Subject: New surface pump for house and garden water systems

Hello,

We supply installers who feed pressure tanks, boost weak mains and water gardens. We need an electric centrifugal water pump for them, about 10,000 a year. It should sell in the middle of the market: neither the cheapest nor a premium product.

It pumps clean, cold water. With the delivery valve shut it should reach at least 55 m of head, and with the valve open it should pass 120 L/min. The mains may already bring 3 bar to the inlet, so we want the casing rated for 10 bar. The supply is 230 V, single phase, 50 Hz, on a 16 A circuit. The pump may run for hours in a plant room at 40 °C, and it gets splashed, so IP44 please. No finger may reach a turning part.

The suction pipe arrives horizontally, in line with the pump, and the delivery pipe goes straight up. Both have G1 threads. The pump stands on a flat base with four M10 bolts, and our fitters drill the holes to suit. It must fit a space 400 mm long, 250 mm wide and 290 mm high, and weigh no more than 32 kg so that one fitter can lift it into place.

It need not prime itself, because we fit a foot valve. The fitter must be able to fill it, let the air out by hand and drain it before frost. After a winter standing still, he should be able to free a stuck shaft without removing a guard. He should also be able to renew a leaking shaft seal without opening the motor.

Regards,
Purchasing, water systems

The designer's answer:

**What 55 metres asks of the wheels**

Head comes from rim speed. With the valve shut, a small wheel gives about 0.6 u²/g. A two-pole motor on 50 Hz turns at about 2,830 rpm under load. One wheel for 55 m then needs 30 m/s, which is 202 mm across. Volute, walls and bolts add about 67 mm, so the pump would be 269 mm wide, over the 250 mm limit. For the same head, one wheel also has about 2.8 times the disc friction of two, since that loss grows with the fifth power of diameter.

A four-pole motor at about 1,450 rpm would need two wheels of 280 mm, which is wider still.

I choose two 150 mm wheels in series at two-pole speed. Their rims run at π × 0.15 × 2,830/60 = 22.2 m/s, which gives 30 m each and about 60 m together.

**Facing the two eyes apart**

If both wheels face the inlet, the passages are simple but the thrusts add. Each stage puts 3 bar on the ring between its 46 mm neck and the 22 mm sleeve: 1,280 mm² × 0.3 N/mm² = 385 N, so 770 N for two. Set back to back, these forces cancel. What remains is small. With 3 bar at the inlet, the water at the seal presses on the 18 mm shaft with 254 mm² × 0.6 N/mm² = 152 N, and the first stage's 3 bar on the sleeve's 22 mm section pushes the other way with 380 mm² × 0.3 N/mm² = 114 N. The second eye faces the motor, so the seal sees only first-stage pressure.

The price is a crossover channel past the second stage, and wheels of opposite hand. The channel is 6 mm wide over 70° at 84 mm radius. At 120 L/min it runs at 3.1 m/s, rising to about 4 m/s where its exit narrows to about 5 mm. A stage plate with six ribs then leads the water inward to the second eye.

Running gaps are 0.25 mm at both necks and round the sleeve. The wheels are brass, which does not rust fast in those gaps after a winter's rest.

**Clamping a casing for 10 bar**

The suction cover, pump body and motor bracket are grey iron. Separate short screws at each joint would need two bolted flanges on the body. Eight long M8 bolts from bracket to cover clamp all three at once.

Ten bar over the 184 mm spigot gives 26.6 kN, or 3.3 kN a bolt. Tightening to 12 N·m gives 12/(0.2 × 0.008) = 7.5 kN each, so the joints stay shut. The bracket's lugs are 18 mm thick and carry that load 11 mm outside their roots: 7,500 × 11/2,380 mm³ = 35 MPa. The root radius of 8 mm still concentrates stress, and I estimate a peak near twice that, or 70 MPa. A fitter may well give an M8 bolt double torque after a seal change. That makes 140 MPa here, but in lugs of 13 mm it would reach the iron's 250 MPa. The 80 mm bolts have 16 mm of thread in the cover.

Each spigot seals with a 2.5 mm O-ring squeezed to 2 mm. The stage plate has 0.3 mm of end play, so it cannot hold the main joint open. Second-stage pressure pushes its ribs onto the bracket.

**One shaft for pump and motor**

A separate motor would need a coupling and another bearing. Two 20 mm coupling hubs and a 14 mm bearing would stretch the 354 mm pump to 408 mm. The wheels therefore sit directly on the stainless motor shaft, which runs in two 6204 bearings. The rear one takes thrust between shoulders and circlips, and the front one floats on a wave washer.

An 18 mm mechanical seal closes the shaft. A rubber slinger throws any drip into a chamber that opens downward, ahead of the front bearing.

**A motor that runs for hours**

At 80 L/min and 45 m the water takes 0.59 kW. Narrow wheels may reach only 40% efficiency, so I provide 1.5 kW at the shaft, or 5 N·m. That leaves just 2% on a guessed efficiency, and at 120 L/min it covers only 31 m (600 W/(2 kg/s × 9.81 m/s²)). Whether the motor carries full flow is therefore not shown: the shaft power there must be worked out and measured before release, and if it exceeds 1.5 kW, the wheels or the motor must change. A pump needs little torque at standstill, so a permanent 40 µF run capacitor is enough and no starting switch is needed.

The motor draws about 2.1 kW, so some 600 W must leave as heat. A finned aluminium frame is shrunk onto the stator, and a polypropylene fan blows along it. Aluminium here and iron only at the wet end also suit the weight limit. A self-resetting cutout sits on the winding.

The capacitor and terminals lie in a well on the frame, below the top of the outlet. The gland there may be at most 19 mm across flats, to clear a through bolt.

**Making 10,000 a year**

- **Iron parts:** sand cast, because cores form the closed passages. They need draft, fillets and 2 mm of machining stock.
- **Impellers:** brass, cast round a core, then turned, broached and balanced.
- **Frame and rear shield:** die cast aluminium with draft and machined spigots.
- **Rotor cage:** aluminium, gravity die cast into closed slots in the stack.
- **Laminations:** stamped from 0.5 mm sheet.
- **Cowl:** deep drawn steel, pierced after drawing.
- **Fan, terminal cover, rear foot and port caps:** injection moulded.
- **Shaft, sleeve, plugs, air cock and bleed screw:** turned from bar; the shaft is also ground.
- **Windings:** wound from enamelled copper, inserted and varnished.
- **Slinger, cover gasket, lead grommet and rating plate:** die cut from sheet.

Bearings, seal, O-rings, capacitor, cutout, terminal strip, gland and fasteners are bought.

**Building from the motor forward**

The frame is shrunk hot onto the wound stator. The rotor, with its bearings and rear shield, enters from behind, and four through bolts hold the motor to the bracket.

Then the wet end goes on from the front: seal, stage plate, second impeller, sleeve, body, first impeller, locknut and cover. The tie bolts are tightened crosswise. Plugs, air cock, fan, cowl, rear foot and electrics follow, and the port caps go in last.

**Check against the email**

- **Head, 55 m:** about 60 m calculated; to be tested.
- **Flow, 120 L/min:** to be tested, and the motor is not yet shown to carry it. The 2.5 mm drain hole between the stages loses about 4.5 L/min in running (0.62 × 4.9 mm² × 24.5 m/s).
- **Casing, 10 bar:** the bolts hold by calculation; to be pressure tested. The tie-bolt torque must be controlled.
- **Supply, 16 A:** about 9.5 A expected; to be tested, including starting.
- **Hours at 40 °C:** to be tested. I estimate the capacitor's case at up to 81 °C, close to its 85 °C class.
- **IP44:** to be tested.
- **Fingers:** the grille's 7 mm openings, the 9 mm air gap inside the cowl's front edge and the 7 mm drip slot under the bracket meet this, as a test finger is 12 mm thick. The finger is also 80 mm long and the slinger is about 60 mm inside, so a slot as wide as the 12 mm chamber above it would let the finger touch. The slot is still to be tried with a test finger and with dripping water.
- **Pipes and base:** met, with G1 ports in line and upright, and four 11 mm slots for M10.
- **Space:** met, at 354 × 217 × 256 mm with caps fitted.
- **Mass, 32 kg:** met, at 28.9 kg.
- **Filling and bleeding:** met with a top plug and a hand-turned air cock. An air pocket up to about 12 mm high stays above the cock's 3 mm hole until the flow carries it off.
- **Draining:** met. The low plug's 11.8 mm hole sits 81 mm below the shaft's axis, so its lower edge is at 81 + 5.9 = 86.9 mm, and the lowest point of the first volute is at 87 mm. A hole 10 mm higher would leave pools 10 mm deep. In the second volute a pool up to 2 mm deep stays below the small drain hole, with air above it; to be tested in frost.
- **Stuck shaft:** met. A screwdriver through the middle of the grille reaches a slot in the shaft.
- **Seal change:** met, as the motor stays closed. The suction pipe must come off, though, and the motor needs about 80 mm behind it to draw back from the body. In a 400 mm space the delivery pipe and base bolts must come off too. The two impellers must not be swapped.
- **Middle price:** not costed.
- **10,000 a year:** the chosen processes suit it.

design.py (build123d, millimetres) builds the pieces and their assembly, and ends with product, the parts list, where each made piece names the folder of its shop programs. Its other words: bodies: what moves as one, the first standing still; joins: how the copies of a body hold; joints: a tree, each at 0 in the pose drawn; after: joints that move first; loose: taken away before the rest moves; flexible: thin and springy; stops: copies that meet at the end of a range; order: each copy with the way it comes from, and how far; show: about six seconds of the product at work; comes_out: pulls right out; in_place: wound, tied or threaded where it sits; yearly: how many are made in a year; spec: the ratings, loads, sizes and flows of such a product; harnesses: wires and cables with their ends, holds and runs, cut to length. Part 1 of 2:

FILE: design.py
"""Two-stage close-coupled centrifugal pump: 1.5 kW, 230 V, PN10, for 55 m and 120 L/min (both to be tested)."""
import math

from build123d import *

# Pieces on the shaft's axis have z toward the fan and y up. Outlines are (radius, z) or (radius, z, fillet).

AXIS_H = 112
STOCK, DRAFT = 2, 1.5  # on the iron castings
PORT_D, PORT_PITCH, PORT_CORE, PORT_DEPTH = 33.25, 2.309, 30.5, 19  # ISO 228 G1 port
PLUG_D, PLUG_PITCH, PLUG_CORE = 13.16, 1.337, 11.8  # ISO 228 G1/4
TIE_COUNT, TIE_R, TIE_D, TIE_HOLE, TIE_L, LUG_R = 8, 105, 8, 9, 80, 114  # tightened crosswise to 12 N m
CASING_R, SPIGOT_R, SPIGOT_L, RECESS_L, SPIGOT_PLAY = 97, 92, 10, 7, 0.03
ORING_CORD, ORING_SET, REBATE_L = 2.5, 2, 3.3  # the rings are stretched 2% onto their seats

COVER_L, INLET_Z, BOSS_Z, BOSS_Y, BOSS_DEPTH = 21, -38, -14, 71, 24
LOW_Y, LOW_DEPTH = 81, 29  # the drain opens at the floor of the first volute
BODY_FRONT, BODY_SHOULDER, BODY_R, OUTLET_Y, PORT_BOSS_R = 30, 19, 94.5, 142, 26.5
REAR_SPIGOT_R, RETURN_R, END_PLAY = 90.5, 85, 0.3  # the bracket's collar bears on the body's shoulder; spigot and stage plate stay clear
FILL_X, FILL_Y, FILL_Z, FILL_DEPTH, FILL_THREAD = -56, 88, -4, 30, 16
FOOT_IN, FOOT_OUT, FOOT_HALF, FOOT_T, SLOT_X, SLOT_Z = 57, 90, 44, 12, 75, 23  # slots for M10 bolts, without raised rims
WEB_HALF, WEB_Y = 5, -108
WALL_FRONT, WALL_REAR = -18, -8.5  # partition in the body
WEEP_AT, WEEP_D = (0, -76), 2.5  # drains the second volute to the low plug
SUMP_AT, SUMP_D, SUMP_L = (0, -84.5), 4, 37  # drains the return chamber to the first volute, which has the same pressure
CROSS_R, CROSS_W, CROSS_ARC = 84, 6, 70  # crossover channel
PLATE_Z, PLATE_R, PLATE_T, PLATE_GROOVE_Z, FLANGE_R, FLANGE_Z, FLANGE_T = 10, 76, 6, 1.5, 79, 6.5, 2  # stage plate
PIN_AT, PIN_D, PIN_L = (-68, 0), 4, 12
BRACKET_L, COLLAR_R, LUG_FRONT, LUG_BACK, FRAME_SPIGOT_R, FRAME_SPIGOT_L = 42, 93.5, -3, 15, 66, 4
ROOT_R, ROOT_FILLET, ROOT_ANGLE = 94, 8, 30  # where the bracket's lugs blend into its wall
SEAT_Z, SEAT_R, SEAT_L, THROAT_R, CHAMBER_R = 7, 16.5, 7, 13.5, 26  # EN 12756 seat diameters for an 18 shaft
DRAIN_Z, DRAIN_L, DRIP_L, BEARING_Z, HUB_END = 18, 12, 7, 35, 49.5  # in the bracket; the drip slot keeps fingers out
BEARING_BORE, BEARING_R, BEARING_L, SHOULDER_R, WAVE_L, WAVE_SET = 20, 23.5, 14, 19, 2.2, 0.3  # 6204; the front one floats
CLIP_GROOVE_R, CLIP_GROOVE_L, CLIP_ROOM_R = 24.75, 1.85, 15  # DIN 472 47, and room to spread a DIN 471 20
LEAD_IN = 0.5  # on spigots and seats

IMPELLER_R, IMPELLER_L, RIM_L, HUB_L, EYE_R, VANES = 75, 24, 10, 18.5, 20, 6
NECK_R, NECK_Z, RUN_GAP, SIDE_GAP, SLEEVE_R, BACKING_T = 23, 15, 0.25, 2, 11, 1.5
KEY_W, KEY_L, KEY_FLOOR, KEYWAY_TOP = 5, 16, 4, 9.3  # DIN 6885
NUT_D, HUB_BORE, SEAL_D, CORE_BORE, TAIL_D, TAIL_FLAT = 10, 14, 18, 26, 15, 6.5  # along the shaft
SEAL_LEAD, SEAL_LEAD_L, TAIL_SLOT_W, TAIL_SLOT_L = 0.7, 2, 1.6, 2.5

FRAME_L, FRAME_R, FIN_R, FIN_PITCH, KEEL_PITCH = 133, 66.5, 77, 12.3, 11.3
BOLT_R, BOLT_D, BOLT_L = 71, 5, 150
WELL_Z, WELL_TOP, WELL_W, WELL_L, WELL_WALL, LID_SCREWS = 64, 75, 90, 108, 3.5, (81, 99)
GLAND_X, GLAND_Y, GLAND_Z, GLAND_D, GLAND_AF = -46, 64, 40, 16, 19  # M16 x 1.5; its hexagon turns clear of the through bolt and the cover
STRIP_X, STRIP_Z, STRIP_PITCH, EARTH_X, EARTH_Z, EARTH_TOP, PAD_TOP = -24, 78, 8, -32, 55, 69, 73
LEADS_X, LEADS_Z, LEADS_TOP, LEAD_PITCH, GROMMET, GROMMET_T = -17, 20.5, 73, 5, (10, 24), 4
CAPACITOR_X, CAPACITOR_Y, CAPACITOR_Z, CAPACITOR_R, CAPACITOR_L, SADDLES = 15, 90.25, 28, 22.5, 71, (34, 93)
CUSHION_T, CUSHION_SET, CUSHION_L = 3, 2, 15  # they overhang the can's ends, and take up its scatter in diameter and length
LID_H, LID_WALL, LID_FLANGE, GASKET_T, GASKET_SET, LABEL, LABEL_T = 41, 2.5, 4, 1.5, 1.25, (55, 39), 0.5
PROP_Z, PROP_H, PROP_WEB = 113, 39, 32  # the rear foot ends level with the soles
STATOR_R, STATOR_BORE_R, STACK_Z, STACK_L, SLOTS, AIR_GAP = 62.5, 33, 26, 90, 24, 0.4
SHRINK_FIT = 0.2  # the frame goes on at 250 C and still grips at the cut-out's 130 C
BARS, BAR_IN, BAR_OUT, SKEW, END_RING_L = 18, 19, 31.8, 15, 12
HEAD_R, HEAD_GAP, AUX_HEAD_L, MAIN_HEAD_L = 56, 2.5, 14.5, 26  # end turns
SHIELD_SPIGOT_R, EAR_T, SHIELD_FLOOR, SHIELD_TOP, COWL_SCREW_Z = 62, 9, 17, 20, 4.5
COWL_SCREWS = ((0, 1), (1, 0))  # on top and on the far side, where a screwdriver reaches them
FAN_R, FAN_HUB_L, BLADES = 65, 14, 9
COWL_L, COWL_T, COWL_LAP = 74, 0.8, 1
VENT, VENT_PITCH, VENT_R = 7, 10, 52  # grille
PLUG_AF, PLUG_HEAD, PLUG_L, WASHER_T, COCK_HEX, COCK_L, BLEED_D, BLEED_L = 18, 8, 15.5, 1.5, 7, 13, 8, 21.5
CAP_L, SLINGER = 23, (17.5, 30, 3)

# Stations along the shaft
BODY_X = COVER_L - RECESS_L + BODY_FRONT
BRACKET_X = BODY_X + BODY_SHOULDER + RECESS_L
BODY_REAR, PLATE_SEAT = BODY_SHOULDER + RECESS_L - END_PLAY, PLATE_Z + FLANGE_Z - END_PLAY
SPIGOTS = ((-1, BODY_FRONT, SPIGOT_R, SPIGOT_L, REBATE_L),  # of the body: way, end, radius, length, rebate
           (1, BODY_REAR, REAR_SPIGOT_R, BODY_REAR - BODY_SHOULDER, REBATE_L - END_PLAY))
FIRST_X, SECOND_X = BODY_X + WALL_FRONT - SIDE_GAP, BODY_X + WALL_REAR + SIDE_GAP
SHAFT_X, SLINGER_X = SECOND_X + HUB_L + BACKING_T, BRACKET_X + DRAIN_Z + 5
FRAME_X = BRACKET_X + BRACKET_L - FRAME_SPIGOT_L
STACK_X, SHIELD_X, BOX_X = FRAME_X + STACK_Z, FRAME_X + FRAME_L, FRAME_X + WELL_Z
BEARINGS_X = (BRACKET_X + BEARING_Z, SHIELD_X + SHIELD_FLOOR - BEARING_L)
FAN_X = SHIELD_X + SHIELD_TOP + 2
PLATE_L, SLEEVE_L = BRACKET_X - BODY_X - PLATE_Z, SECOND_X - FIRST_X
LID_Z = AXIS_H + WELL_TOP + GASKET_SET

# The shaft from its impeller shoulder: (diameter, end) of each step, and the DIN 471 grooves
SHAFT_TIP = FIRST_X - HUB_L - 16 - SHAFT_X
SHAFT_STEPS = [(d, x - SHAFT_X) for d, x in (
    (NUT_D, FIRST_X - HUB_L + 1), (HUB_BORE - 0.03, SHAFT_X), (SEAL_D, SLINGER_X + SLINGER[2]), (BEARING_BORE + 0.01, BEARINGS_X[0] + BEARING_L),
    (CORE_BORE + 0.06, BEARINGS_X[1]), (BEARING_BORE + 0.01, FAN_X), (TAIL_D, FAN_X + FAN_HUB_L + 4))]
SHAFT_GROOVES = [(19, BEARINGS_X[1] + BEARING_L - SHAFT_X, 1.3), (14.3, FAN_X + FAN_HUB_L - SHAFT_X, 1.1)]
KEYS_X = (FIRST_X - 9, SECOND_X + 9)


def polar(r, angle):
    return r * math.cos(math.radians(angle)), r * math.sin(math.radians(angle))


TIES = [polar(TIE_R, (k + 0.5) * 360 / TIE_COUNT) for k in range(TIE_COUNT)]
LOW_TIES = [(x, y) for x, y in TIES if y < -BODY_R]
BOLTS = [polar(BOLT_R, 45 + 90 * k) for k in range(4)]
CORNERS = [(i * LID_SCREWS[1] / 2, j * LID_SCREWS[0] / 2) for i in (-1, 1) for j in (-1, 1)]
VENTS = [(i * VENT_PITCH, j * VENT_PITCH) for i in range(-5, 6) for j in range(-5, 6) if math.hypot(i, j) * VENT_PITCH < VENT_R]
LEAD_HOLES = [((1.5 - k) * LEAD_PITCH, d) for k, d in enumerate((2.4, 2.4, 2.1, 2.1))]  # live, neutral, link, auxiliary
UP, DOWN = (Align.CENTER, Align.CENTER, Align.MIN), (Align.CENTER, Align.CENTER, Align.MAX)
CUT = Mode.SUBTRACT


def outline(*corners, on=Plane.XZ):
    with BuildSketch(on) as sketch:
        Polygon(*[c[:2] for c in corners], align=None)
        for c in corners:
            if len(c) == 3:
                fillet(sketch.vertices().sort_by_distance((*c[:2], 0))[0], c[2])
    return sketch.sketch


def level(y, z=0):
    """A level plane at height y, with its x along the shaft."""
    return Plane((0, y, z), x_dir=(0, 0, 1), z_dir=(0, 1, 0))


def ring(bore, outside, length):
    with BuildPart() as part:
        Cylinder(outside / 2, length, align=UP)
        Hole(bore / 2)
    return part.part


def hexagon(flats, height):
    with BuildPart() as part:
        with BuildSketch():
            RegularPolygon(flats / 2, 6, major_radius=False)
        extrude(amount=height)
        revolve(outline((0, 0), (flats, 0), (flats / 2 + 2.5, height - 1.5), (flats / 2 - 0.5, height), (0, height)), mode=Mode.INTERSECT)
    return part.part


def tie_lugs(root, half, z, length):
    with BuildPart() as lugs:
        with BuildSketch(Plane.XY.offset(z)):
            with PolarLocations(0, TIE_COUNT, 180 / TIE_COUNT):
                add(outline((root, -half), (LUG_R, -9, 3), (LUG_R, 9, 3), (root, half), on=Plane.XY))
        extrude(amount=length, taper=DRAFT)
    return lugs.part


def inlet_passage():
    with BuildPart() as water:
        revolve(outline((0, -60), (13, -60), (13, -17), (EYE_R, -2), (EYE_R, 23), (0, 23)))
    return water.part


def cover_blank():
    back, floor, mouth = COVER_L + STOCK, COVER_L - RECESS_L + STOCK, INLET_Z - STOCK
    with BuildPart() as cover:
        add(tie_lugs(84, 20, back, -back))
        fillet(cover.edges().group_by(Axis.Z)[0], 1.5)
        revolve(outline((0, mouth), (PORT_BOSS_R, mouth), (28, -13, 5), (60, -8.5, 150), (89.5, -3, 3), (92.5, -0.3, 5),
                        (CASING_R - 0.6, 0.2, 1.5), (CASING_R, back), (0, back)))
        revolve(outline((0, back), (90, back), (89.7, floor, 3), (77, floor), (76, 8, 4), (58, 3, 40), (31, -2.5, 4), (30, 7, 2), (0, 7)), mode=CUT)
        with BuildSketch(Plane.XY.offset(BOSS_Z - STOCK)):  # bosses of the air cock and the drain
            with Locations((0, BOSS_Y), (0, -LOW_Y)):
                Circle(11.5)
        extrude(amount=18, taper=-8)
    return cover.part


def make_suction_cover():
    floor, neck = COVER_L - RECESS_L, FIRST_X - IMPELLER_L - SIDE_GAP
    with BuildPart() as cover:
        add(cover_blank())
        add(inlet_passage(), mode=CUT)
        revolve(outline((0, neck), (NECK_R + RUN_GAP, neck), (NECK_R + RUN_GAP, floor), (SPIGOT_R, floor), (SPIGOT_R, COVER_L - 1.5),
                        (SPIGOT_R + 0.7, COVER_L), (120, COVER_L), (120, 30), (0, 30)), mode=CUT)  # neck bore and recess
        split(bisect_by=Plane.XY.offset(INLET_Z))
        with Locations((0, 0, INLET_Z)):
            Cylinder(PORT_D / 2, PORT_DEPTH, align=UP, mode=CUT)
            Hole(PORT_CORE / 2)
        for y, depth in ((BOSS_Y, BOSS_DEPTH), (-LOW_Y, LOW_DEPTH)):
            with Locations((0, y, BOSS_Z)):
                Cylinder(14, 5, align=DOWN, mode=CUT)
                Cylinder(PLUG_D / 2, FILL_THREAD, align=UP, mode=CUT)
                Cylinder(PLUG_CORE / 2, depth, align=UP, mode=CUT)
        with Locations(*TIES):
            Hole(TIE_D / 2)
    return cover.part


def volute(tongue, radii):
    """A collector that widens clockwise from its tongue, as seen from the fan."""
    points = [polar(r, tongue - 60 * k) for k, r in enumerate(radii)]
    with BuildSketch() as sketch:
        with BuildLine():
            for k in (0, 2, 4):
                ThreePointArc(*points[k:k + 3])
            Line(points[-1], points[0])
        make_face()
    return sketch.sketch


def body_waterways(prints=15):
    front, rear, seat = -BODY_FRONT - STOCK - prints, BODY_REAR + STOCK + prints, PLATE_SEAT + STOCK
    with BuildPart() as water:
        with BuildSketch(Plane.XY.offset(WALL_FRONT)):
            add(volute(3, (77, 78.5, 80, 81.5, 83, 84.5, 86)))
            with Locations((0, SUMP_AT[1] + 4.5)):
                SlotOverall(14, 8, rotation=90)
        extrude(amount=front - WALL_FRONT)
        with BuildSketch(Plane.XY.offset(WALL_REAR)):
            add(volute(92, (77, 77, 77.5, 79, 82, 85, 86.5)))
        extrude(amount=PLATE_Z - WALL_REAR)
        extrude(outline((-24, 80), (-24, 82.5), (-9, 86.5, 12), (-8, 112), (8, 112), (8, 80, 11), on=Plane.XY), 8, both=True)  # the throat curves up into the outlet
        with BuildSketch(Plane.XY.offset(BODY_SHOULDER)):  # crossover from the first volute, past the second
            SlotArc(Edge.make_circle(CROSS_R, start_angle=0, end_angle=CROSS_ARC), CROSS_W)
        extrude(amount=front - BODY_SHOULDER)
        revolve(outline((0, 0), (PLATE_R - STOCK, 0), (PLATE_R - STOCK, seat), (RETURN_R - STOCK, seat), (RETURN_R - STOCK, rear), (0, rear)))
        revolve(outline((0, 90), (7.5, 90), (13.5, 118), (13.5, OUTLET_Y + 25), (0, OUTLET_Y + 25), on=Plane.XY), Axis.Y)  # diffuser
    return water.part


def body_blank():
    front, rear, sole, top = -BODY_FRONT - STOCK, BODY_REAR + STOCK, -AXIS_H - STOCK, -AXIS_H + FOOT_T
    with BuildPart() as body:
        extrude(outline((FOOT_IN, sole - 1), (FOOT_OUT + 1, sole - 1), (FOOT_OUT + 1, top, 3), (FOOT_IN, top, 3), on=Plane.XY), FOOT_HALF, both=True, taper=DRAFT)
        extrude(outline((top - 3, -14), (top - 0.5, -14), (top, -WEB_HALF, 5), (-40, -WEB_HALF), (-40, WEB_HALF), (top, WEB_HALF, 5),
                        (top - 0.5, 14), (top - 3, 14), on=Plane.YZ), 100, dir=(1, 0, 0))
        extrude(outline((FOOT_IN, sole - 1), (FOOT_OUT + 1, sole - 1), (FOOT_OUT + 1, top), (81, -42), (FOOT_IN, -42), on=Plane.XY), FOOT_HALF, both=True, taper=DRAFT, mode=Mode.INTERSECT)
        for way in (-1, 1):
            extrude(outline((SLOT_X - 6.3, way * 46), (SLOT_X - 5.5, way * SLOT_Z, 5), (SLOT_X + 5.5, way * SLOT_Z, 5), (SLOT_X + 6.3, way * 46)), 130, both=True, mode=CUT)
        mirror(about=Plane.YZ)
        with Locations((0, WEB_Y)):  # web between the feet
            Box(2 * SLOT_X, 50, 2 * WEB_HALF, align=(Align.CENTER, Align.MIN, Align.CENTER))
        revolve(outline((0, front), (BODY_R - 1, front), (BODY_R, 0), (BODY_R - 0.7, rear), (0, rear)))
        revolve(outline((0, 85), (19.8, 85), (19, 111, 3), (PORT_BOSS_R, 112.5, 2), (PORT_BOSS_R, OUTLET_Y + 1), (0, OUTLET_Y + 4), on=Plane.XY), Axis.Y)
        with BuildSketch(level(FILL_Y + STOCK)):  # fill boss
            add(outline((-16, FILL_X - 11, 10.5), (0, FILL_X - 12), (8, FILL_X - 10, 7), (8, FILL_X + 10, 7), (0, FILL_X + 12), (-16, FILL_X + 11, 10.5), on=Plane.XY))
        extrude(amount=-32)
    return body.part


def make_pump_body():
    with BuildPart() as body:
        add(body_blank())
        add(body_waterways(), mode=CUT)
        for way, end, radius, length, rebate in SPIGOTS:  # with O-ring rebates
            seat, fit = radius - ORING_SET, radius - SPIGOT_PLAY
            steps = ((0, 0), (seat, 0), (seat, rebate), (fit, rebate), (fit, length), (108, length), (108, -5), (0, -5))
            revolve(outline(*[(r, way * (end - depth)) for r, depth in steps]), mode=CUT)
        revolve(outline((0, 0), (PLATE_R, 0), (PLATE_R, PLATE_SEAT - 1.2), (PLATE_R + 0.7, PLATE_SEAT), (RETURN_R, PLATE_SEAT), (RETURN_R, BODY_REAR), (0, BODY_REAR)), mode=CUT)
        Hole(SLEEVE_R + RUN_GAP)
        with Locations(WEEP_AT):
            Cylinder(WEEP_D / 2, BODY_FRONT, align=DOWN, mode=CUT)
        with Locations((*SUMP_AT, WALL_FRONT)):
            Cylinder(SUMP_D / 2, SUMP_L, align=UP, mode=CUT)
        with Locations(*LOW_TIES):  # two tie bolts pass through the web and set the body's angle
            Hole(TIE_HOLE / 2)
        split(bisect_by=level(-AXIS_H))
        split(bisect_by=level(OUTLET_Y), keep=Keep.BOTTOM)
        with Locations(level(OUTLET_Y)):
            Cylinder(PORT_D / 2, PORT_DEPTH, align=DOWN, mode=CUT)
            Cylinder(PORT_CORE / 2, PORT_DEPTH + 5, align=DOWN, mode=CUT)
        with Locations(level(FILL_Y).location * Pos(FILL_Z, FILL_X)):
            Cylinder(16, 5, align=UP, mode=CUT)
            Cylinder(PLUG_D / 2, FILL_THREAD, align=DOWN, mode=CUT)
            Cylinder(PLUG_CORE / 2, FILL_DEPTH, align=DOWN, mode=CUT)
    return body.part


def plate_casting():
    rim = FLANGE_Z + FLANGE_T
    with BuildPart() as plate:
        revolve(outline((21, -STOCK), (FLANGE_R + STOCK, -STOCK), (FLANGE_R + 1.6, rim), (70, rim), (64, PLATE_T, 5), (21.3, PLATE_T)))
        with BuildSketch(Plane.XY.offset(PLATE_T)):  # return ribs, and the post for the pin
            with PolarLocations(48, 6, 30):
                SlotOverall(40, 6)
            with Locations(PIN_AT):
                Circle(6.5)
        extrude(amount=PLATE_L - PLATE_T + STOCK, taper=2)
    return plate.part


def make_stage_plate():
    bore, fit, groove = NECK_R + RUN_GAP, PLATE_R - SPIGOT_PLAY, PLATE_R - ORING_SET
    with BuildPart() as plate:  # sealed at its rim; the second stage presses its ribs against the bracket
        add(plate_casting())
        revolve(outline((bore, 0), (fit, 0), (fit, FLANGE_Z), (FLANGE_R, FLANGE_Z), (FLANGE_R, PLATE_L), (bore, PLATE_L)), mode=Mode.INTERSECT)
        with Locations((0, 0, PLATE_GROOVE_Z)):
            add(ring(2 * groove, 2 * FLANGE_R, REBATE_L), mode=CUT)
        with Locations((*PIN_AT, PLATE_L)):
            Hole(PIN_D / 2 + 0.15, 8)
    return plate.part


def bracket_hollow(prints=15):
    step = DRAIN_Z + DRAIN_L / 2
    with BuildPart() as hollow:  # slinger chamber, which drains downward
        extrude(outline((-18, 18, 17), (-18, -62), (18, -62), (18, 18, 17), on=Plane.XY.offset(DRAIN_Z)), DRAIN_L)
        extrude(outline((-18, -60), (-18, -100), (18, -100), (18, -60), on=Plane.XY.offset(DRAIN_Z + (DRAIN_L - DRIP_L) / 2)), DRIP_L)  # drip slot
        revolve(outline((0, -9 - prints), (12, -9 - prints), (12, step), (17, step), (17, HUB_END + prints), (0, HUB_END + prints)))
    return hollow.part


def bracket_blank():
    front, face, back = -RECESS_L - STOCK, LUG_FRONT - STOCK, BRACKET_L + STOCK
    with BuildPart() as bracket:
        add([tie_lugs(90, 25, -STOCK, length) for length in (LUG_FRONT, LUG_BACK + 2 * STOCK)])
        revolve(outline((0, -STOCK), (88.2, -STOCK, 3), (REAR_SPIGOT_R - STOCK, front), (COLLAR_R + STOCK, front), (CASING_R - 0.1, face), (CASING_R, -STOCK),
                        (CASING_R - 0.4, LUG_BACK + STOCK), (89, LUG_BACK + 2.5), (75, LUG_BACK + 3, 6), (74, back), (63, back), (62, 11, 5), (30.5, 11, 5), (29, HUB_END + STOCK), (0, HUB_END + STOCK)))
        with BuildSketch(Plane.XY.offset(LUG_BACK)):  # bosses of the through bolts
            with Locations(*BOLTS):
                Circle(8)
        extrude(amount=back - LUG_BACK, taper=DRAFT)
        with BuildSketch(Plane.XY.offset(DRAIN_Z - 8)):  # wall of the drain
            with Locations((0, -39)):
                Rectangle(48, 52)
        extrude(amount=DRAIN_L + 13, taper=2)
    return bracket.part


def make_motor_bracket():
    floor, shoulder = BRACKET_L - FRAME_SPIGOT_L, BEARING_Z - WAVE_L
    run, rise = polar(12, ROOT_ANGLE)
    with BuildPart() as bracket:
        add(bracket_blank())
        add(bracket_hollow(), mode=CUT)
        revolve(outline((0, -12), (120, -12), (120, LUG_FRONT), (COLLAR_R, LUG_FRONT, 1.2), (COLLAR_R, -RECESS_L), (REAR_SPIGOT_R + 0.7, -RECESS_L), (REAR_SPIGOT_R, 1.5 - RECESS_L),
                        (REAR_SPIGOT_R, 0), (CHAMBER_R, 0), (SEAT_R + 1, SEAT_Z - 1), (SEAT_R, SEAT_Z), (SEAT_R, SEAT_Z + SEAT_L), (THROAT_R, SEAT_Z + SEAT_L),
                        (THROAT_R, shoulder - 2), (SHOULDER_R, shoulder - 2), (SHOULDER_R, shoulder), (BEARING_R + 0.01, shoulder), (BEARING_R + 0.01, HUB_END - 1),
                        (BEARING_R + LEAD_IN, HUB_END), (40, HUB_END), (40, 60), (0, 60)), mode=CUT)  # recess, seal seat and bearing seat
        revolve(outline((55, floor), (FRAME_SPIGOT_R, floor), (FRAME_SPIGOT_R, BRACKET_L - LEAD_IN), (FRAME_SPIGOT_R + LEAD_IN, BRACKET_L), (ROOT_R - run, BRACKET_L),
                        (ROOT_R - run, LUG_BACK + rise), (ROOT_R, LUG_BACK, ROOT_FILLET), (120, LUG_BACK), (120, 60), (55, 60)), mode=CUT)
        with Locations(*TIES):
            Hole(TIE_HOLE / 2)
        with Locations(*[(*at, BRACKET_L) for at in BOLTS]):
            Hole(BOLT_D / 2, 16)
            Hole(2.1, 19)
        with Locations(PIN_AT):
            Cylinder(PIN_D / 2 - 0.005, PIN_L / 2 + 1, align=UP, mode=CUT)
    return bracket.part


def impeller_passages(hand):
    with BuildPart() as water:  # eye and channels between backward-curved vanes
        revolve(outline((0, HUB_L + 1.5), (11.5, HUB_L + 1.5), (12, 3, 6), (90, 3), (90, 7), (IMPELLER_R, 7), (EYE_R, 12, 4), (EYE_R, 40), (0, 40)))
        with BuildSketch():
            with PolarLocations(0, VANES):
                SlotArc(Edge.make_three_point_arc(polar(26, 0), polar(52, hand * 65), polar(IMPELLER_R + 1, hand * 115)), 3)
        extrude(amount=NECK_Z, mode=CUT)
    return water.part


def impeller(hand):
    with BuildPart() as wheel:
        revolve(outline((0, 0), (IMPELLER_R, 0), (IMPELLER_R, RIM_L), (NECK_R, NECK_Z), (NECK_R, IMPELLER_L), (15, IMPELLER_L), (15, HUB_L), (0, HUB_L)))
        add(impeller_passages(hand), mode=CUT)
        Hole(HUB_BORE / 2)
        Box(KEYWAY_TOP, KEY_W, 2 * IMPELLER_L, align=(Align.MIN, Align.CENTER, Align.CENTER), mode=CUT)
    return wheel.part


def make_first_impeller():
    return impeller(-1)


def make_second_impeller():
    return impeller(1)


def make_spacer_sleeve():
    return ring(HUB_BORE, 2 * SLEEVE_R, SLEEVE_L)


def make_shaft():
    with BuildPart() as shaft:
        start = SHAFT_TIP
        for d, end in SHAFT_STEPS:
            with Locations((0, 0, start)):
                Cylinder(d / 2, end - start, align=UP)
            start = end
        chamfer([face.outer_wire().edge() for face in shaft.faces().filter_by(Axis.Z)], LEAD_IN)
        revolve(outline((SEAL_D / 2 - SEAL_LEAD, 0), (SEAL_D / 2, 0), (SEAL_D / 2, SEAL_LEAD_L)), mode=CUT)  # ramp for the seal's boot
        for d, z, width in SHAFT_GROOVES:
            with Locations((0, 0, z)):
                add(ring(d, 30, width), mode=CUT)
        with BuildSketch(Plane.YZ.offset(KEY_FLOOR)):
            with Locations(*[(0, x - SHAFT_X) for x in KEYS_X]):
                SlotOverall(KEY_L, KEY_W, rotation=90)
        extrude(amount=KEY_W, mode=CUT)
        with Locations((TAIL_FLAT, 0, FAN_X - SHAFT_X + 3)):  # flat that drives the fan
            Box(5, TAIL_D, 40, align=(Align.MIN, Align.CENTER, Align.MIN), mode=CUT)
        with Locations((0, 0, end)):  # a screwdriver through the grille frees the rotor
            Box(TAIL_SLOT_W, TAIL_D, TAIL_SLOT_L, align=DOWN, mode=CUT)
    return shaft.part


def well_opening():
    with BuildSketch() as opening:
        Rectangle(WELL_L - 2 * WELL_WALL, WELL_W - 2 * WELL_WALL)
        with Locations(*CORNERS):
            RectangleRounded(9, 9, 3, mode=CUT)
    return opening.sketch


def frame_casting():
    with BuildPart() as well:
        with BuildSketch(level(WELL_TOP, WELL_Z)):
            RectangleRounded(WELL_L, WELL_W, 4.5)
        extrude(amount=-32, taper=-1)
        with BuildSketch(level(WELL_TOP, WELL_Z)):
            add(well_opening())
        extrude(amount=-32, taper=DRAFT, mode=CUT)
        with BuildSketch(level(WELL_TOP)):  # gland pad; saddles and end stops of the capacitor
            with Locations((GLAND_Z, GLAND_X + 2.6)):
                RectangleRounded(28, 6, 1.5)
            with Locations(*[(z, CAPACITOR_X) for z in SADDLES]):
                Rectangle(3, 44)
            with Locations((CAPACITOR_Z - 2.75, CAPACITOR_X), (CAPACITOR_Z + CAPACITOR_L + 2.75, CAPACITOR_X)):
                Rectangle(3, 20)
        extrude(amount=-32, taper=-DRAFT)
        with BuildSketch(level(PAD_TOP)):  # pads of the terminal strip, the earth screw and the grommet
            with Locations((STRIP_Z, STRIP_X)):
                SlotOverall(24, 6, rotation=90)
        with BuildSketch(level(EARTH_TOP)):
            with Locations((EARTH_Z, EARTH_X)):
                Circle(4.5)
        with BuildSketch(level(LEADS_TOP)):
            with Locations((LEADS_Z - 0.5, LEADS_X)):
                RectangleRounded(GROMMET[0] + 6, GROMMET[1] + 4, 2)
        extrude(amount=-22, taper=-DRAFT)
        with Locations((CAPACITOR_X, CAPACITOR_Y, CAPACITOR_Z)):
            Cylinder(CAPACITOR_R + CUSHION_SET, CAPACITOR_L, align=UP, mode=CUT)
    with BuildPart() as frame:
        with BuildSketch(Plane.XY.offset(-1)):
            Circle(FRAME_R)
            with GridLocations(0, FIN_PITCH, 1, 8):  # side fins
                Polygon((40, -2.1), (80, -1), (80, 1), (40, 2.1), align=None)
            mirror(about=Plane.YZ)
            with GridLocations(KEEL_PITCH, 0, 9, 1):  # bottom fins
                Polygon((-2.1, -40), (-1, -80), (1, -80), (2.1, -40), align=None)
        extrude(amount=FRAME_L + 2)
        revolve(outline((62.2, -0.5), (FRAME_R + 0.01, -0.5), (FRAME_R + 0.01, 5), (FIN_R, 11, 3), (FIN_R, FRAME_L - 4, 2), (FRAME_R + 0.01, FRAME_L - 3),
                        (FRAME_R + 0.01, FRAME_L + 0.5), (61.7, FRAME_L + 0.5), (60.8, 80)), mode=Mode.INTERSECT)
        add(well.part - Cylinder(FRAME_R - 1, 3 * FRAME_L, mode=Mode.PRIVATE))
        for ledge, depth in ((0.2, GROMMET_T), (1, 22)):  # seat of the grommet and window for the leads
            with BuildSketch(level(LEADS_TOP)):
                with Locations((LEADS_Z, LEADS_X)):
                    RectangleRounded(GROMMET[0] - 2 * ledge, GROMMET[1] - 2 * ledge, 3 - ledge)
            extrude(amount=-depth, taper=DRAFT, mode=CUT)
        with BuildSketch(level(-FIN_R, PROP_Z)):  # boss for the rear foot
            Circle(5)
        extrude(amount=15, taper=-DRAFT)
        for side in (-1, 1):  # pads on the first fin above the middle
            with BuildSketch(Plane.YZ.offset(side * FIN_R)):
                with Locations((FIN_PITCH / 2, 43), (FIN_PITCH / 2, 97)):
                    SlotOverall(18, 4.5, rotation=90)
            extrude(amount=-side * 15, taper=-DRAFT)
    return frame.part


# Tapped holes in the well: (along the shaft, across, height, thread, depth)
WELL_HOLES = [*[(WELL_Z + u, v, WELL_TOP, 4, 8) for u, v in CORNERS], (EARTH_Z, EARTH_X, EARTH_TOP, 4, 9),
              *[(STRIP_Z, STRIP_X + v, PAD_TOP, 2.5, 7) for v in (-STRIP_PITCH, STRIP_PITCH)]]


def make_motor_frame():
    stop, spigot = STACK_Z + STACK_L, FRAME_SPIGOT_R - SPIGOT_PLAY
    with BuildPart() as frame:
        add(frame_casting())
        revolve(outline((STATOR_R, 2), (STATOR_R + LEAD_IN, 0), (spigot - LEAD_IN, 0), (spigot, LEAD_IN), (spigot, FRAME_SPIGOT_L + 0.5), (99, FRAME_SPIGOT_L + 0.5),
                        (99, FRAME_L), (SHIELD_SPIGOT_R + LEAD_IN, FRAME_L), (SHIELD_SPIGOT_R, FRAME_L - LEAD_IN), (SHIELD_SPIGOT_R, stop), (STATOR_R, stop)),
                mode=Mode.INTERSECT)  # spigot and bores
        with Locations(Plane.YZ.offset(GLAND_X).location * Pos(GLAND_Y, GLAND_Z)):
            Cylinder(13, 2, align=DOWN, mode=CUT)
            Cylinder(GLAND_D / 2, 8, align=UP, mode=CUT)
        for u, v, y, d, depth in WELL_HOLES + [(PROP_Z, 0, -FIN_R, 4, 8.5)]:
            with Locations(level(y).location * Pos(u, v)):
                Hole(d / 2, depth)
    return frame.part


def shield_casting():
    with BuildPart() as shield:
        with BuildSketch(Plane.XY.offset(-0.5)):  # ears of the through bolts
            with PolarLocations(BOLT_R - 2.5, 4, 45):
                SlotOverall(16, 14)
        extrude(amount=EAR_T + 0.5, taper=2)
        with BuildSketch(Plane.XY.offset(-0.5)):  # lugs that carry the cowl
            with PolarLocations(BOLT_R, 4):
                Rectangle(20, 8)
            Circle(FIN_R, mode=Mode.INTERSECT)
        extrude(amount=2 * COWL_SCREW_Z, taper=DRAFT)
        revolve(outline((14.3, SHIELD_TOP), (27, SHIELD_TOP, 2), (28.5, 16, 1), (61.5, 16, 5), (63, 3.5, 1), (67.8, 3.5, 1), (68, -0.5), (62.6, -0.5), (62.4, -4), (59.5, -4),
                        (58.5, 13, 3), (28.5, 13, 2), (27.8, -3), (23.3, -3), (22.6, SHIELD_FLOOR - 0.5), (14.5, SHIELD_FLOOR - 0.5)))
    return shield.part


def make_rear_shield():
    spigot = SHIELD_SPIGOT_R - SPIGOT_PLAY
    with BuildPart() as shield:  # its bearing locates the rotor
        add(shield_casting())
        revolve(outline((spigot - 2 * LEAD_IN, -4 - LEAD_IN), (spigot, LEAD_IN - 4), (spigot, 0), (85, 0), (85, -5)), mode=CUT)
        revolve(outline((0, -3), (BEARING_R + LEAD_IN, -3), (BEARING_R, -2), (BEARING_R, SHIELD_FLOOR), (0, SHIELD_FLOOR)), mode=CUT)
        with Locations((0, 0, SHIELD_FLOOR - BEARING_L)):
            Cylinder(CLIP_GROOVE_R, CLIP_GROOVE_L, align=DOWN, mode=CUT)
        Hole(CLIP_ROOM_R)
        with Locations(*BOLTS):
            Hole(BOLT_D / 2 + 0.25)
        with Locations(*cowl_seats(FIN_R, COWL_SCREW_Z)):
            Hole(2, 9)
    return shield.part


def cowl_seats(r, z):
    return [Plane((r * x, r * y, z), z_dir=(x, y, 0)).location for x, y in COWL_SCREWS]


def stator_slots(numbers):
    with BuildSketch() as slots:
        with Locations(*[Rot(0, 0, (k + 0.5) * 360 / SLOTS) for k in numbers]):
            add(outline((34, -2.4), (48, -4.3, 2.5), (48, 4.3, 2.5), (34, 2.4), on=Plane.XY))
    return slots.sketch


def make_stator_stack():
    with BuildPart() as stack:
        with BuildSketch():
            Circle(STATOR_R + SHRINK_FIT / 2)
            Circle(STATOR_BORE_R, mode=CUT)
            add(stator_slots(range(SLOTS)), mode=CUT)
            with PolarLocations(STATOR_BORE_R, SLOTS, 180 / SLOTS):
                Rectangle(4, 2.4, mode=CUT)
        extrude(amount=STACK_L)
    return stack.part


def winding(numbers, *head):
    with BuildPart() as coils:  # the coils with their slot liners, as one solid
        revolve(outline(*head))
        mirror(about=Plane.XY.offset(STACK_L / 2))
        with BuildSketch(Plane.XY.offset(-HEAD_GAP)):
            add(stator_slots([k + pole for k in numbers for pole in (0, SLOTS // 2)]))
        extrude(amount=STACK_L + 2 * HEAD_GAP)
    return coils.part


def make_main_winding():
    step = -AUX_HEAD_L - 0.5
    return winding(range(2, 10), (35, -HEAD_GAP), (35, -MAIN_HEAD_L, 4), (HEAD_R, -MAIN_HEAD_L, 5), (HEAD_R, step), (42, step), (42, -HEAD_GAP))


def make_auxiliary_winding():
    return winding(range(-2, 2), (42.5, -HEAD_GAP), (42.5, -AUX_HEAD_L), (HEAD_R, -AUX_HEAD_L, 1), (HEAD_R, -HEAD_GAP, 1))


def rotor_bars():
    slot = outline((BAR_IN, -1.15, 1.3), (BAR_OUT, -3.3, 2.5), (BAR_OUT, 3.3, 2.5), (BAR_IN, 1.15, 1.3), on=Plane.XY)  # leaves parallel teeth
    bar = Solid.extrude_linear_with_rotation(slot.face(), (0, 0, 0), (0, 0, STACK_L), SKEW)
    return [bar.rotate(Axis.Z, k * 360 / BARS) for k in range(BARS)]


def make_rotor_stack(stock=0):
    with BuildPart() as stack:  # ground true and balanced on its shaft
        add(ring(CORE_BORE, 2 * (STATOR_BORE_R - AIR_GAP + stock), STACK_L))
        add(rotor_bars(), mode=CUT)
    return stack.part


def end_rings():
    with BuildPart() as rings:
        revolve(outline((14, 0), (14.7, -END_RING_L, 1), (32, -END_RING_L, 1), (32, 0)))
        mirror(about=Plane.XY.offset(STACK_L / 2))
    return rings.part


def make_rotor_cage():
    with BuildPart() as cage:
        add(end_rings())
        add(rotor_bars())
    return cage.part


def make_fan():
    with BuildPart() as fan:
        with BuildSketch():
            with PolarLocations(FAN_R / 2 + 5, BLADES):
                Rectangle(FAN_R - 8, 2.2)
        extrude(amount=30, taper=0.7)
        revolve(outline((0, 0), (FAN_R, 0), (FAN_R - 3, 28, 5), (36, 28, 5), (14, 12), (0, 12)), mode=Mode.INTERSECT)
        revolve(outline((0, 0), (FAN_R - 6, 0), (FAN_R - 6.1, 2.5), (10.7, 2.5, 1), (10.3, FAN_HUB_L), (0, FAN_HUB_L)))
        with BuildSketch():
            Circle(TAIL_D / 2 - 0.04)
            split(bisect_by=Plane.YZ.offset(TAIL_FLAT), keep=Keep.BOTTOM)
        extrude(amount=FAN_HUB_L, mode=CUT)
        Cone(TAIL_D / 2 + 0.4, TAIL_D / 2 + 0.2, 5, align=UP, mode=CUT)  # lead-in
    return fan.part


def cowl_form(t):
    """The room inside the cowl, grown by t."""
    with BuildPart() as form:
        revolve(outline((0, 0), (FIN_R + t, 0), (FIN_R + t, 11.5 + 0.2 * t, 3 + t), (75.5 + t, 15 + 0.2 * t, 4 - t), (75.5 + t, 45 + 0.15 * t, 12 + t),
                        (67 + 0.74 * t, COWL_L - COWL_T + t, 6 + t), (0, COWL_L - COWL_T + t)))
    return form.part


def make_fan_cowl():
    with BuildPart() as cowl:
        add(cowl_form(COWL_T))
        add(cowl_form(0), mode=CUT)
        with BuildSketch(Plane.XY.offset(COWL_L)):  # grille
            with Locations(*VENTS):
                RectangleRounded(VENT, VENT, 1)
        extrude(amount=-2, mode=CUT)
        with Locations(*cowl_seats(FIN_R, COWL_LAP + COWL_SCREW_Z)):
            Hole(2.25, 2)
    return cowl.part


def pad(x, z, length, width, radius):
    with BuildSketch(Location((x, 0, z))) as sketch:
        RectangleRounded(length, width, radius)
    return sketch.sketch


def make_rear_foot():
    seat = AXIS_H - FIN_R
    with BuildPart() as foot:
        loft([pad(0, 0, 16, 16, 2), pad(0, PROP_H, 32, 18.5, 2)])
        extrude(pad(0, seat, 26.5, 13.5, 1), PROP_H - seat, taper=-1, mode=CUT)  # seat of the frame's boss
        for side in (-1, 1):  # pockets
            loft([pad(side * 8.3, 12, 1.2, 12, 0.5), pad(side * 10, seat, 6, 13, 1)], mode=CUT)
        loft([pad(0, 0, 13, 12, 1.5), pad(0, PROP_WEB, 10.5, 11.2, 1.5)], mode=CUT)  # for the screw
        Hole(2.25)
        extrude(outline((-1.25, seat), (1.25, seat), (1.45, PROP_H), (-1.45, PROP_H), on=Plane.YZ), 20, both=True, mode=CUT)  # takes the middle fin
    return foot.part


def lid_form(inset):
    with BuildPart() as form:
        with BuildSketch() as plan:
            Rectangle(WELL_L - 3 - 2 * inset, WELL_W - 2 - 2 * inset)
            with Locations(*CORNERS):
                Circle(5.5 + inset, mode=CUT)
            fillet(plan.vertices(), 2)
        extrude(amount=LID_H - inset, taper=1)
    return form.part


def make_terminal_cover():
    with BuildPart() as lid:
        add(lid_form(0))
        fillet(lid.edges().group_by(Axis.Z)[-1], 1.2)
        with BuildSketch():
            RectangleRounded(WELL_L + 2, WELL_W + 3, 5)
        extrude(amount=LID_FLANGE, taper=2)
        add(lid_form(LID_WALL), mode=CUT)
        with BuildSketch(Plane.XY.offset(LID_H)):  # field of the rating plate
            RectangleRounded(LABEL[0] + 10, LABEL[1] + 10, 3)
        extrude(amount=-LABEL_T, mode=CUT)
        with Locations(*CORNERS):
            Hole(2.25)
    return lid.part


def make_cover_gasket():
    with BuildPart() as gasket:
        with BuildSketch():
            RectangleRounded(WELL_L + 2, WELL_W + 2, 5)
            add(well_opening(), mode=CUT)
            with Locations(*CORNERS):
                Circle(5.4)
                Circle(2.1, mode=CUT)
        extrude(amount=GASKET_T)
    return gasket.part


def make_lead_grommet():
    with BuildPart() as grommet:
        with BuildSketch():
            RectangleRounded(*GROMMET, 3)
            for y, d in LEAD_HOLES:
                with Locations((0, y)):
                    Circle(d / 2, mode=CUT)
        extrude(amount=GROMMET_T)
    return grommet.part


def make_rating_plate():
    with BuildPart() as plate:
        with BuildSketch():
            RectangleRounded(*LABEL, 1.5)
        extrude(amount=LABEL_T)
    return plate.part


def make_slinger():
    return ring(*SLINGER)


def plug(head):
    r = PLUG_D / 2
    with BuildPart() as part:
        add(hexagon(PLUG_AF, head))
        revolve(outline((0, 0), (r - 1, 0), (r - 1, -2), (r, -2), (r, 1 - PLUG_L), (r - 1, -PLUG_L), (0, -PLUG_L)))
    return part.part


def make_plug():
    return plug(PLUG_HEAD)


def make_air_cock():
    with BuildPart() as cock:
        add(plug(COCK_HEX))
        Cylinder(6.5, COCK_L, align=UP)
        with Locations((0, 0, COCK_L)):  # M8 x 1 thread, chamber and seat
            Hole(BLEED_D / 2, 10)
            Hole(3.5, COCK_L)
            Hole(1.5)
    return cock.part


def make_bleed_screw():
    r = BLEED_D / 2
    with BuildPart() as screw:  # its head is knurled, and its cone shuts the seat at z = 0
        revolve(outline((0, -0.7), (0.8, -0.7), (2.75, 1.25), (2.75, 5), (r - 0.7, 5), (r, 5.7), (r, 13.5), (3.25, 13.5), (3.25, 15.5), (6, 15.5),
                        (6, BLEED_L - 1), (5, BLEED_L), (0, BLEED_L)))
        with Locations((0, 0, BLEED_L)):
            CounterSinkHole(1.5, 2.5, BLEED_L - 2.5, 90)
        with Locations(level(0, 3.2)):
            Hole(1)
    return screw.part


def make_port_cap():
    r, floor = PORT_CORE / 2, 1 - CAP_L
    with BuildPart() as cap:
        revolve(outline((0, -CAP_L), (r - 0.3, -CAP_L, 1.5), (r + 0.25, 0), (20.5, 0), (20.3, 1.5), (15.5, 1.5), (r - 0.55, 0), (r - 1.1, floor, 0.7), (0, floor)))
        with BuildSketch(Plane.XY.offset(floor)):  # pull tab
            Rectangle(1.4, 14)
        extrude(amount=12, taper=1)
    return cap.part


# Bought parts
def make_screw(d, length, head_d, head_h, drive):
    with BuildPart() as screw:
        if drive == "hexagon":
            add(hexagon(head_d, head_h))
        else:
            revolve(outline((0, 0), (head_d / 2, 0), (head_d / 2, head_h, head_h / 2 if drive == "cross" else 0.4), (0, head_h)))
            with BuildSketch(Plane.XY.offset(head_h)):
                if drive == "cross":
                    Rectangle(d, d / 4)
                    Rectangle(d / 4, d)
                else:
                    RegularPolygon(0.4 * d, 6, major_radius=False)
            extrude(amount=-head_h / 2, mode=CUT)
        Cylinder(d / 2, length, align=DOWN)
    return screw.part


def make_locknut():
    with BuildPart() as nut:
        add(hexagon(16, 8.4))
        Cylinder(7.2, 11.4, align=UP)
        Hole(NUT_D / 2)
    return nut.part


def make_key():
    with BuildPart() as key:
        with BuildSketch(Plane.YZ.offset(KEY_FLOOR)):
            SlotOverall(KEY_L, KEY_W, rotation=90)
        extrude(amount=KEY_W)
    return key.part


def make_bearing_ring(bore, outside, race, mode):
    with BuildPart() as part:
        add(ring(bore, outside, BEARING_L))
        with Locations((0, 0, BEARING_L / 2)):
            Torus(14.3, race, mode=mode)
    return part.part


def make_circlip(groove, width, lug, thickness, way):
    """Way 1 stands out from the groove of a shaft, -1 in from that of a bore."""
    r, eye = groove / 2, groove / 2 + way * lug / 2
    with BuildPart() as clip:
        add(ring(*sorted((groove, groove + 2 * way * width)), thickness))
        with Locations(*[polar(eye, side * math.degrees(lug / r)) for side in (-1, 1)]):
            Cylinder(0.49 * lug, thickness, align=UP)
            Hole(lug / 4)
        Box(groove, lug, 10, align=(Align.MIN, Align.CENTER, Align.CENTER), mode=CUT)
    return clip.part


def make_o_ring(bore_r):
    return Torus(bore_r - ORING_SET / 2, ORING_CORD / 2)


def make_wave_washer():
    wave = (WAVE_L + WAVE_SET - 0.6) / 2
    rims = [Edge.make_spline([(*polar(r, a), wave + polar(wave, 3 * a)[0]) for a in range(0, 360, 10)], periodic=True) for r in (19.6, 23.3)]
    with BuildPart() as washer:
        extrude(Face.make_surface_from_curves(*rims), amount=0.6, dir=(0, 0, 1))
    return washer.part


def make_seal_head():
    length, r = BRACKET_X + SEAT_Z - SHAFT_X, SEAL_D / 2 - 0.04
    with BuildPart() as head:  # retainer, conical spring, boot and carbon ring
        revolve(outline((r, 0), (12, 0), (12, 1.5), (11, 1.5), (14, 12), (15.5, 12), (15.5, length - 3), (12.5, length - 3), (12.5, length), (10, length), (10, length - 5), (r, length - 5)))
    return head.part


def make_gland():
    with BuildPart() as gland:
        add(hexagon(GLAND_AF, 6))
        with Locations((0, 0, 19)):
            add(hexagon(GLAND_AF, 9))
        revolve(outline((0, -7), (GLAND_D / 2, -7), (GLAND_D / 2, 6), (10.4, 6), (10.4, 14), (8.5, 14), (8.5, 15), (9.4, 15), (9.4, 19), (0, 19)))
        Hole(5.3)
    return gland.part


def make_strip_clamps():
    with BuildPart() as clamps:
        with GridLocations(0, STRIP_PITCH, 1, 4):
            with Locations((-4.2, 0, 4.8), (4.2, 0, 4.8)):
                Cylinder(1.5, 6.5, align=UP)
            with Locations(Location((0, 0, 3.4), (0, 90, 0))):
                Cylinder(2.2, 12.5)
                Hole(1.4)
    return clamps.part


def make_strip_housing():
    with BuildPart() as housing:
        Box(5, 29, 2.5, align=UP)
        with GridLocations(0, STRIP_PITCH, 1, 4):
            Box(16.5, 7, 6.4, align=UP)
            with Locations((-4.2, 0, 3.4), (4.2, 0, 3.4)):
                Cylinder(3, 9.6, align=UP)
                Cylinder(1.5, 9.6, align=UP, mode=CUT)
            with Locations(Location((0, 0, 3.4), (0, 90, 0))):
                Hole(2.2)
        with GridLocations(0, STRIP_PITCH, 1, 3):
            Hole(1.35)
    return housing.part


def at(x, across=0, up=0, way=1):
    """A place beside the shaft's axis; way -1 turns the piece toward the inlet."""
    return Plane((x, across, AXIS_H + up), x_dir=(0, 1, 0), z_dir=(way, 0, 0)).location


def on_head(back, angle):
    """A place on the front end turns, so far before the stack and so many degrees from the top toward the gland."""
    return Location((STACK_X - back, 0, AXIS_H), (angle, 0, 0)) * Pos(0, 0, HEAD_R)

CUTOUT = on_head(AUX_HEAD_L + 1, -18)

if __name__ == "__main__":
    tie_bolt, through_bolt = make_screw(TIE_D, TIE_L, 13, 5.3, "hexagon"), make_screw(BOLT_D, BOLT_L, 8.5, 5, "socket")
    lid_screw, short_screw, strip_screw = make_screw(4, 12, 8, 3.1, "cross"), make_screw(4, 8, 8, 3.1, "cross"), make_screw(2.5, 12, 5, 2.1, "cross")
    inner_ring, outer_ring = make_bearing_ring(BEARING_BORE, 28.6, 1, Mode.ADD), make_bearing_ring(29.2, 2 * BEARING_R, 1.04, CUT)
    washer, brass_plug, cap = ring(13.3, 21, WASHER_T), make_plug(), make_port_cap()
    ports = [Location((BODY_X + FILL_Z, FILL_X, AXIS_H + FILL_Y)), at(BOSS_Z, 0, -LOW_Y, -1), at(BOSS_Z, 0, BOSS_Y, -1)]
    fill, drain, vent = [port * Pos(0, 0, WASHER_T) for port in ports]
    strip, earth = Location((FRAME_X + STRIP_Z, STRIP_X, AXIS_H + PAD_TOP)), Location((FRAME_X + EARTH_Z, EARTH_X, AXIS_H + EARTH_TOP))
    cowl_places = [at(SHIELD_X) * seat for seat in cowl_seats(FIN_R + COWL_T, COWL_SCREW_Z)]
    cushion = ring(2 * CAPACITOR_R - 0.5, 2 * (CAPACITOR_R + CUSHION_T), CUSHION_L)
    foot_seat, earth_seat = Location((FRAME_X + PROP_Z, 0, PROP_WEB), (180, 0, 0)), earth * Pos(0, 0, 0.8)
    spring_washer, over_washer = ring(4.3, 9, 0.5), Pos(0, 0, 0.5)
    assembly = Compound(children=[
        at(BODY_X) * make_pump_body(),  # Pump body-1
        at(0) * make_suction_cover(),  # Suction cover-1
        at(BRACKET_X) * make_motor_bracket(),  # Motor bracket-1
        at(BODY_X + PLATE_Z) * make_stage_plate(),  # Stage plate-1
        at(BODY_X + PLATE_Z + PLATE_GROOVE_Z + REBATE_L / 2) * make_o_ring(PLATE_R),  # Stage O-ring-1
        at(BRACKET_X - PIN_L / 2, *PIN_AT) * Cylinder(PIN_D / 2, PIN_L, align=UP),  # Dowel pin-1
        at(BODY_X - BODY_FRONT + REBATE_L / 2) * make_o_ring(SPIGOT_R),  # Casing O-ring-1
        at(BRACKET_X - REBATE_L / 2) * make_o_ring(REAR_SPIGOT_R),  # Bracket O-ring-1
        *[at(BRACKET_X + LUG_BACK, *place) * tie_bolt for place in TIES],  # Tie bolt
        *[port * washer for port in ports],  # Sealing washer
        fill * brass_plug,  # Plug-1
        drain * brass_plug,  # Plug-2
        vent * make_air_cock(),  # Air cock-1
        vent * make_bleed_screw(),  # Bleed screw-1
        at(INLET_Z, way=-1) * cap,  # Port cap-1
        Location((BODY_X, 0, AXIS_H + OUTLET_Y)) * cap,  # Port cap-2
        at(SHAFT_X) * make_shaft(),  # Shaft-1
        at(FIRST_X, way=-1) * make_first_impeller(),  # First impeller-1
        at(SECOND_X) * make_second_impeller(),  # Second impeller-1
        at(FIRST_X) * make_spacer_sleeve(),  # Spacer sleeve-1
        *[at(x) * make_key() for x in KEYS_X],  # Key
        at(FIRST_X - HUB_L, way=-1) * ring(10.5, 20, 2),  # Impeller washer-1
        at(FIRST_X - HUB_L - 2, way=-1) * make_locknut(),  # Locknut-1
        at(SHAFT_X, way=-1) * ring(HUB_BORE + 0.1, 24, BACKING_T),  # Backing washer-1
        at(SHAFT_X) * make_seal_head(),  # Seal head-1
        at(BRACKET_X + SEAT_Z) * ring(SEAL_D + 1, 29, SEAT_L),  # Seal seat-1
        at(BRACKET_X + SEAT_Z) * ring(29, 2 * SEAT_R + 0.8, SEAT_L),  # Seat gasket-1
        at(SLINGER_X) * make_slinger(),  # Slinger-1
        *[at(x) * inner_ring for x in BEARINGS_X],  # Bearing inner ring
        *[at(x) * outer_ring for x in BEARINGS_X],  # Bearing outer ring
        at(BEARINGS_X[1], way=-1) * make_circlip(2 * CLIP_GROOVE_R, 4.4, 6.4, 1.75, -1),  # Bore circlip-1
        at(BEARINGS_X[1] + BEARING_L) * make_circlip(SHAFT_GROOVES[0][0], 2.6, 4, 1.2, 1),  # Shaft circlip-1
        at(BEARINGS_X[0] - WAVE_L - WAVE_SET / 2) * make_wave_washer(),  # Wave washer-1
        at(STACK_X) * make_rotor_stack(),  # Rotor stack-1
        at(STACK_X) * make_rotor_cage(),  # Rotor cage-1
        at(STACK_X) * make_stator_stack(),  # Stator stack-1
        at(STACK_X) * make_main_winding(),  # Main winding-1
        at(STACK_X) * make_auxiliary_winding(),  # Auxiliary winding-1
        CUTOUT * Box(7, 14, 4, align=UP),  # Thermal cutout-1
        at(FRAME_X) * make_motor_frame(),  # Motor frame-1
        Location((FRAME_X + LEADS_Z, LEADS_X, AXIS_H + LEADS_TOP - GROMMET_T)) * make_lead_grommet(),  # Lead grommet-1
        at(SHIELD_X) * make_rear_shield(),  # Rear shield-1
        *[at(SHIELD_X + EAR_T, *place) * through_bolt for place in BOLTS],  # Through bolt
        at(FAN_X) * make_fan(),  # Fan-1
        at(FAN_X + FAN_HUB_L) * make_circlip(SHAFT_GROOVES[1][0], 2.2, 3.6, 1, 1),  # Fan circlip-1
        at(SHIELD_X - COWL_LAP) * make_fan_cowl(),  # Fan cowl-1
        *[seat * spring_washer for seat in (*cowl_places, foot_seat, earth_seat)],  # Spring washer
        *[seat * over_washer * short_screw for seat in cowl_places],  # Cowl screw
        Location((FRAME_X + PROP_Z, 0, 0)) * make_rear_foot(),  # Rear foot-1
        foot_seat * over_washer * make_screw(4, 10, 8, 3.1, "cross"),  # Foot screw-1
        Location((FRAME_X + GLAND_Z, GLAND_X, AXIS_H + GLAND_Y), (90, 0, 0)) * make_gland(),  # Cable gland-1
        strip * make_strip_housing(),  # Terminal strip housing-1
        strip * make_strip_clamps(),  # Terminal strip clamps-1
        *[strip * Pos(0, y, 6.4) * strip_screw for y in (-STRIP_PITCH, STRIP_PITCH)],  # Strip screw
        earth * ring(4.3, 9, 0.8),  # Earth washer-1
        earth_seat * over_washer * short_screw,  # Earth screw-1
        at(FRAME_X + CAPACITOR_Z, CAPACITOR_X, CAPACITOR_Y) * Cylinder(CAPACITOR_R, CAPACITOR_L, align=UP),  # Run capacitor-1
        *[at(FRAME_X + z - CUSHION_L / 2, CAPACITOR_X, CAPACITOR_Y) * cushion for z in SADDLES],  # Capacitor cushion
        Location((BOX_X, 0, AXIS_H + WELL_TOP)) * make_cover_gasket(),  # Cover gasket-1
        Location((BOX_X, 0, LID_Z)) * make_terminal_cover(),  # Terminal cover-1
        *[Location((BOX_X + x, y, LID_Z + LID_FLANGE)) * lid_screw for x, y in CORNERS],  # Cover screw
        Location((BOX_X, 0, LID_Z + LID_H - LABEL_T)) * make_rating_plate(),  # Rating plate-1
    ])

GREEN = "#55703a paint"
SEAL = "mechanical shaft seal 18 mm, seat 33 x 7, working length 19.5, carbon on ceramic, NBR, spring 50 N, 10 bar"
STRIP = "motor terminal strip, 4 ways, screw clamps 2.5 mm2, 450 V 24 A"
FRONT, REAR, TOP, BELOW = [-1, 0, 0], [1, 0, 0], [0, 0, 1], [0, 0, -1]
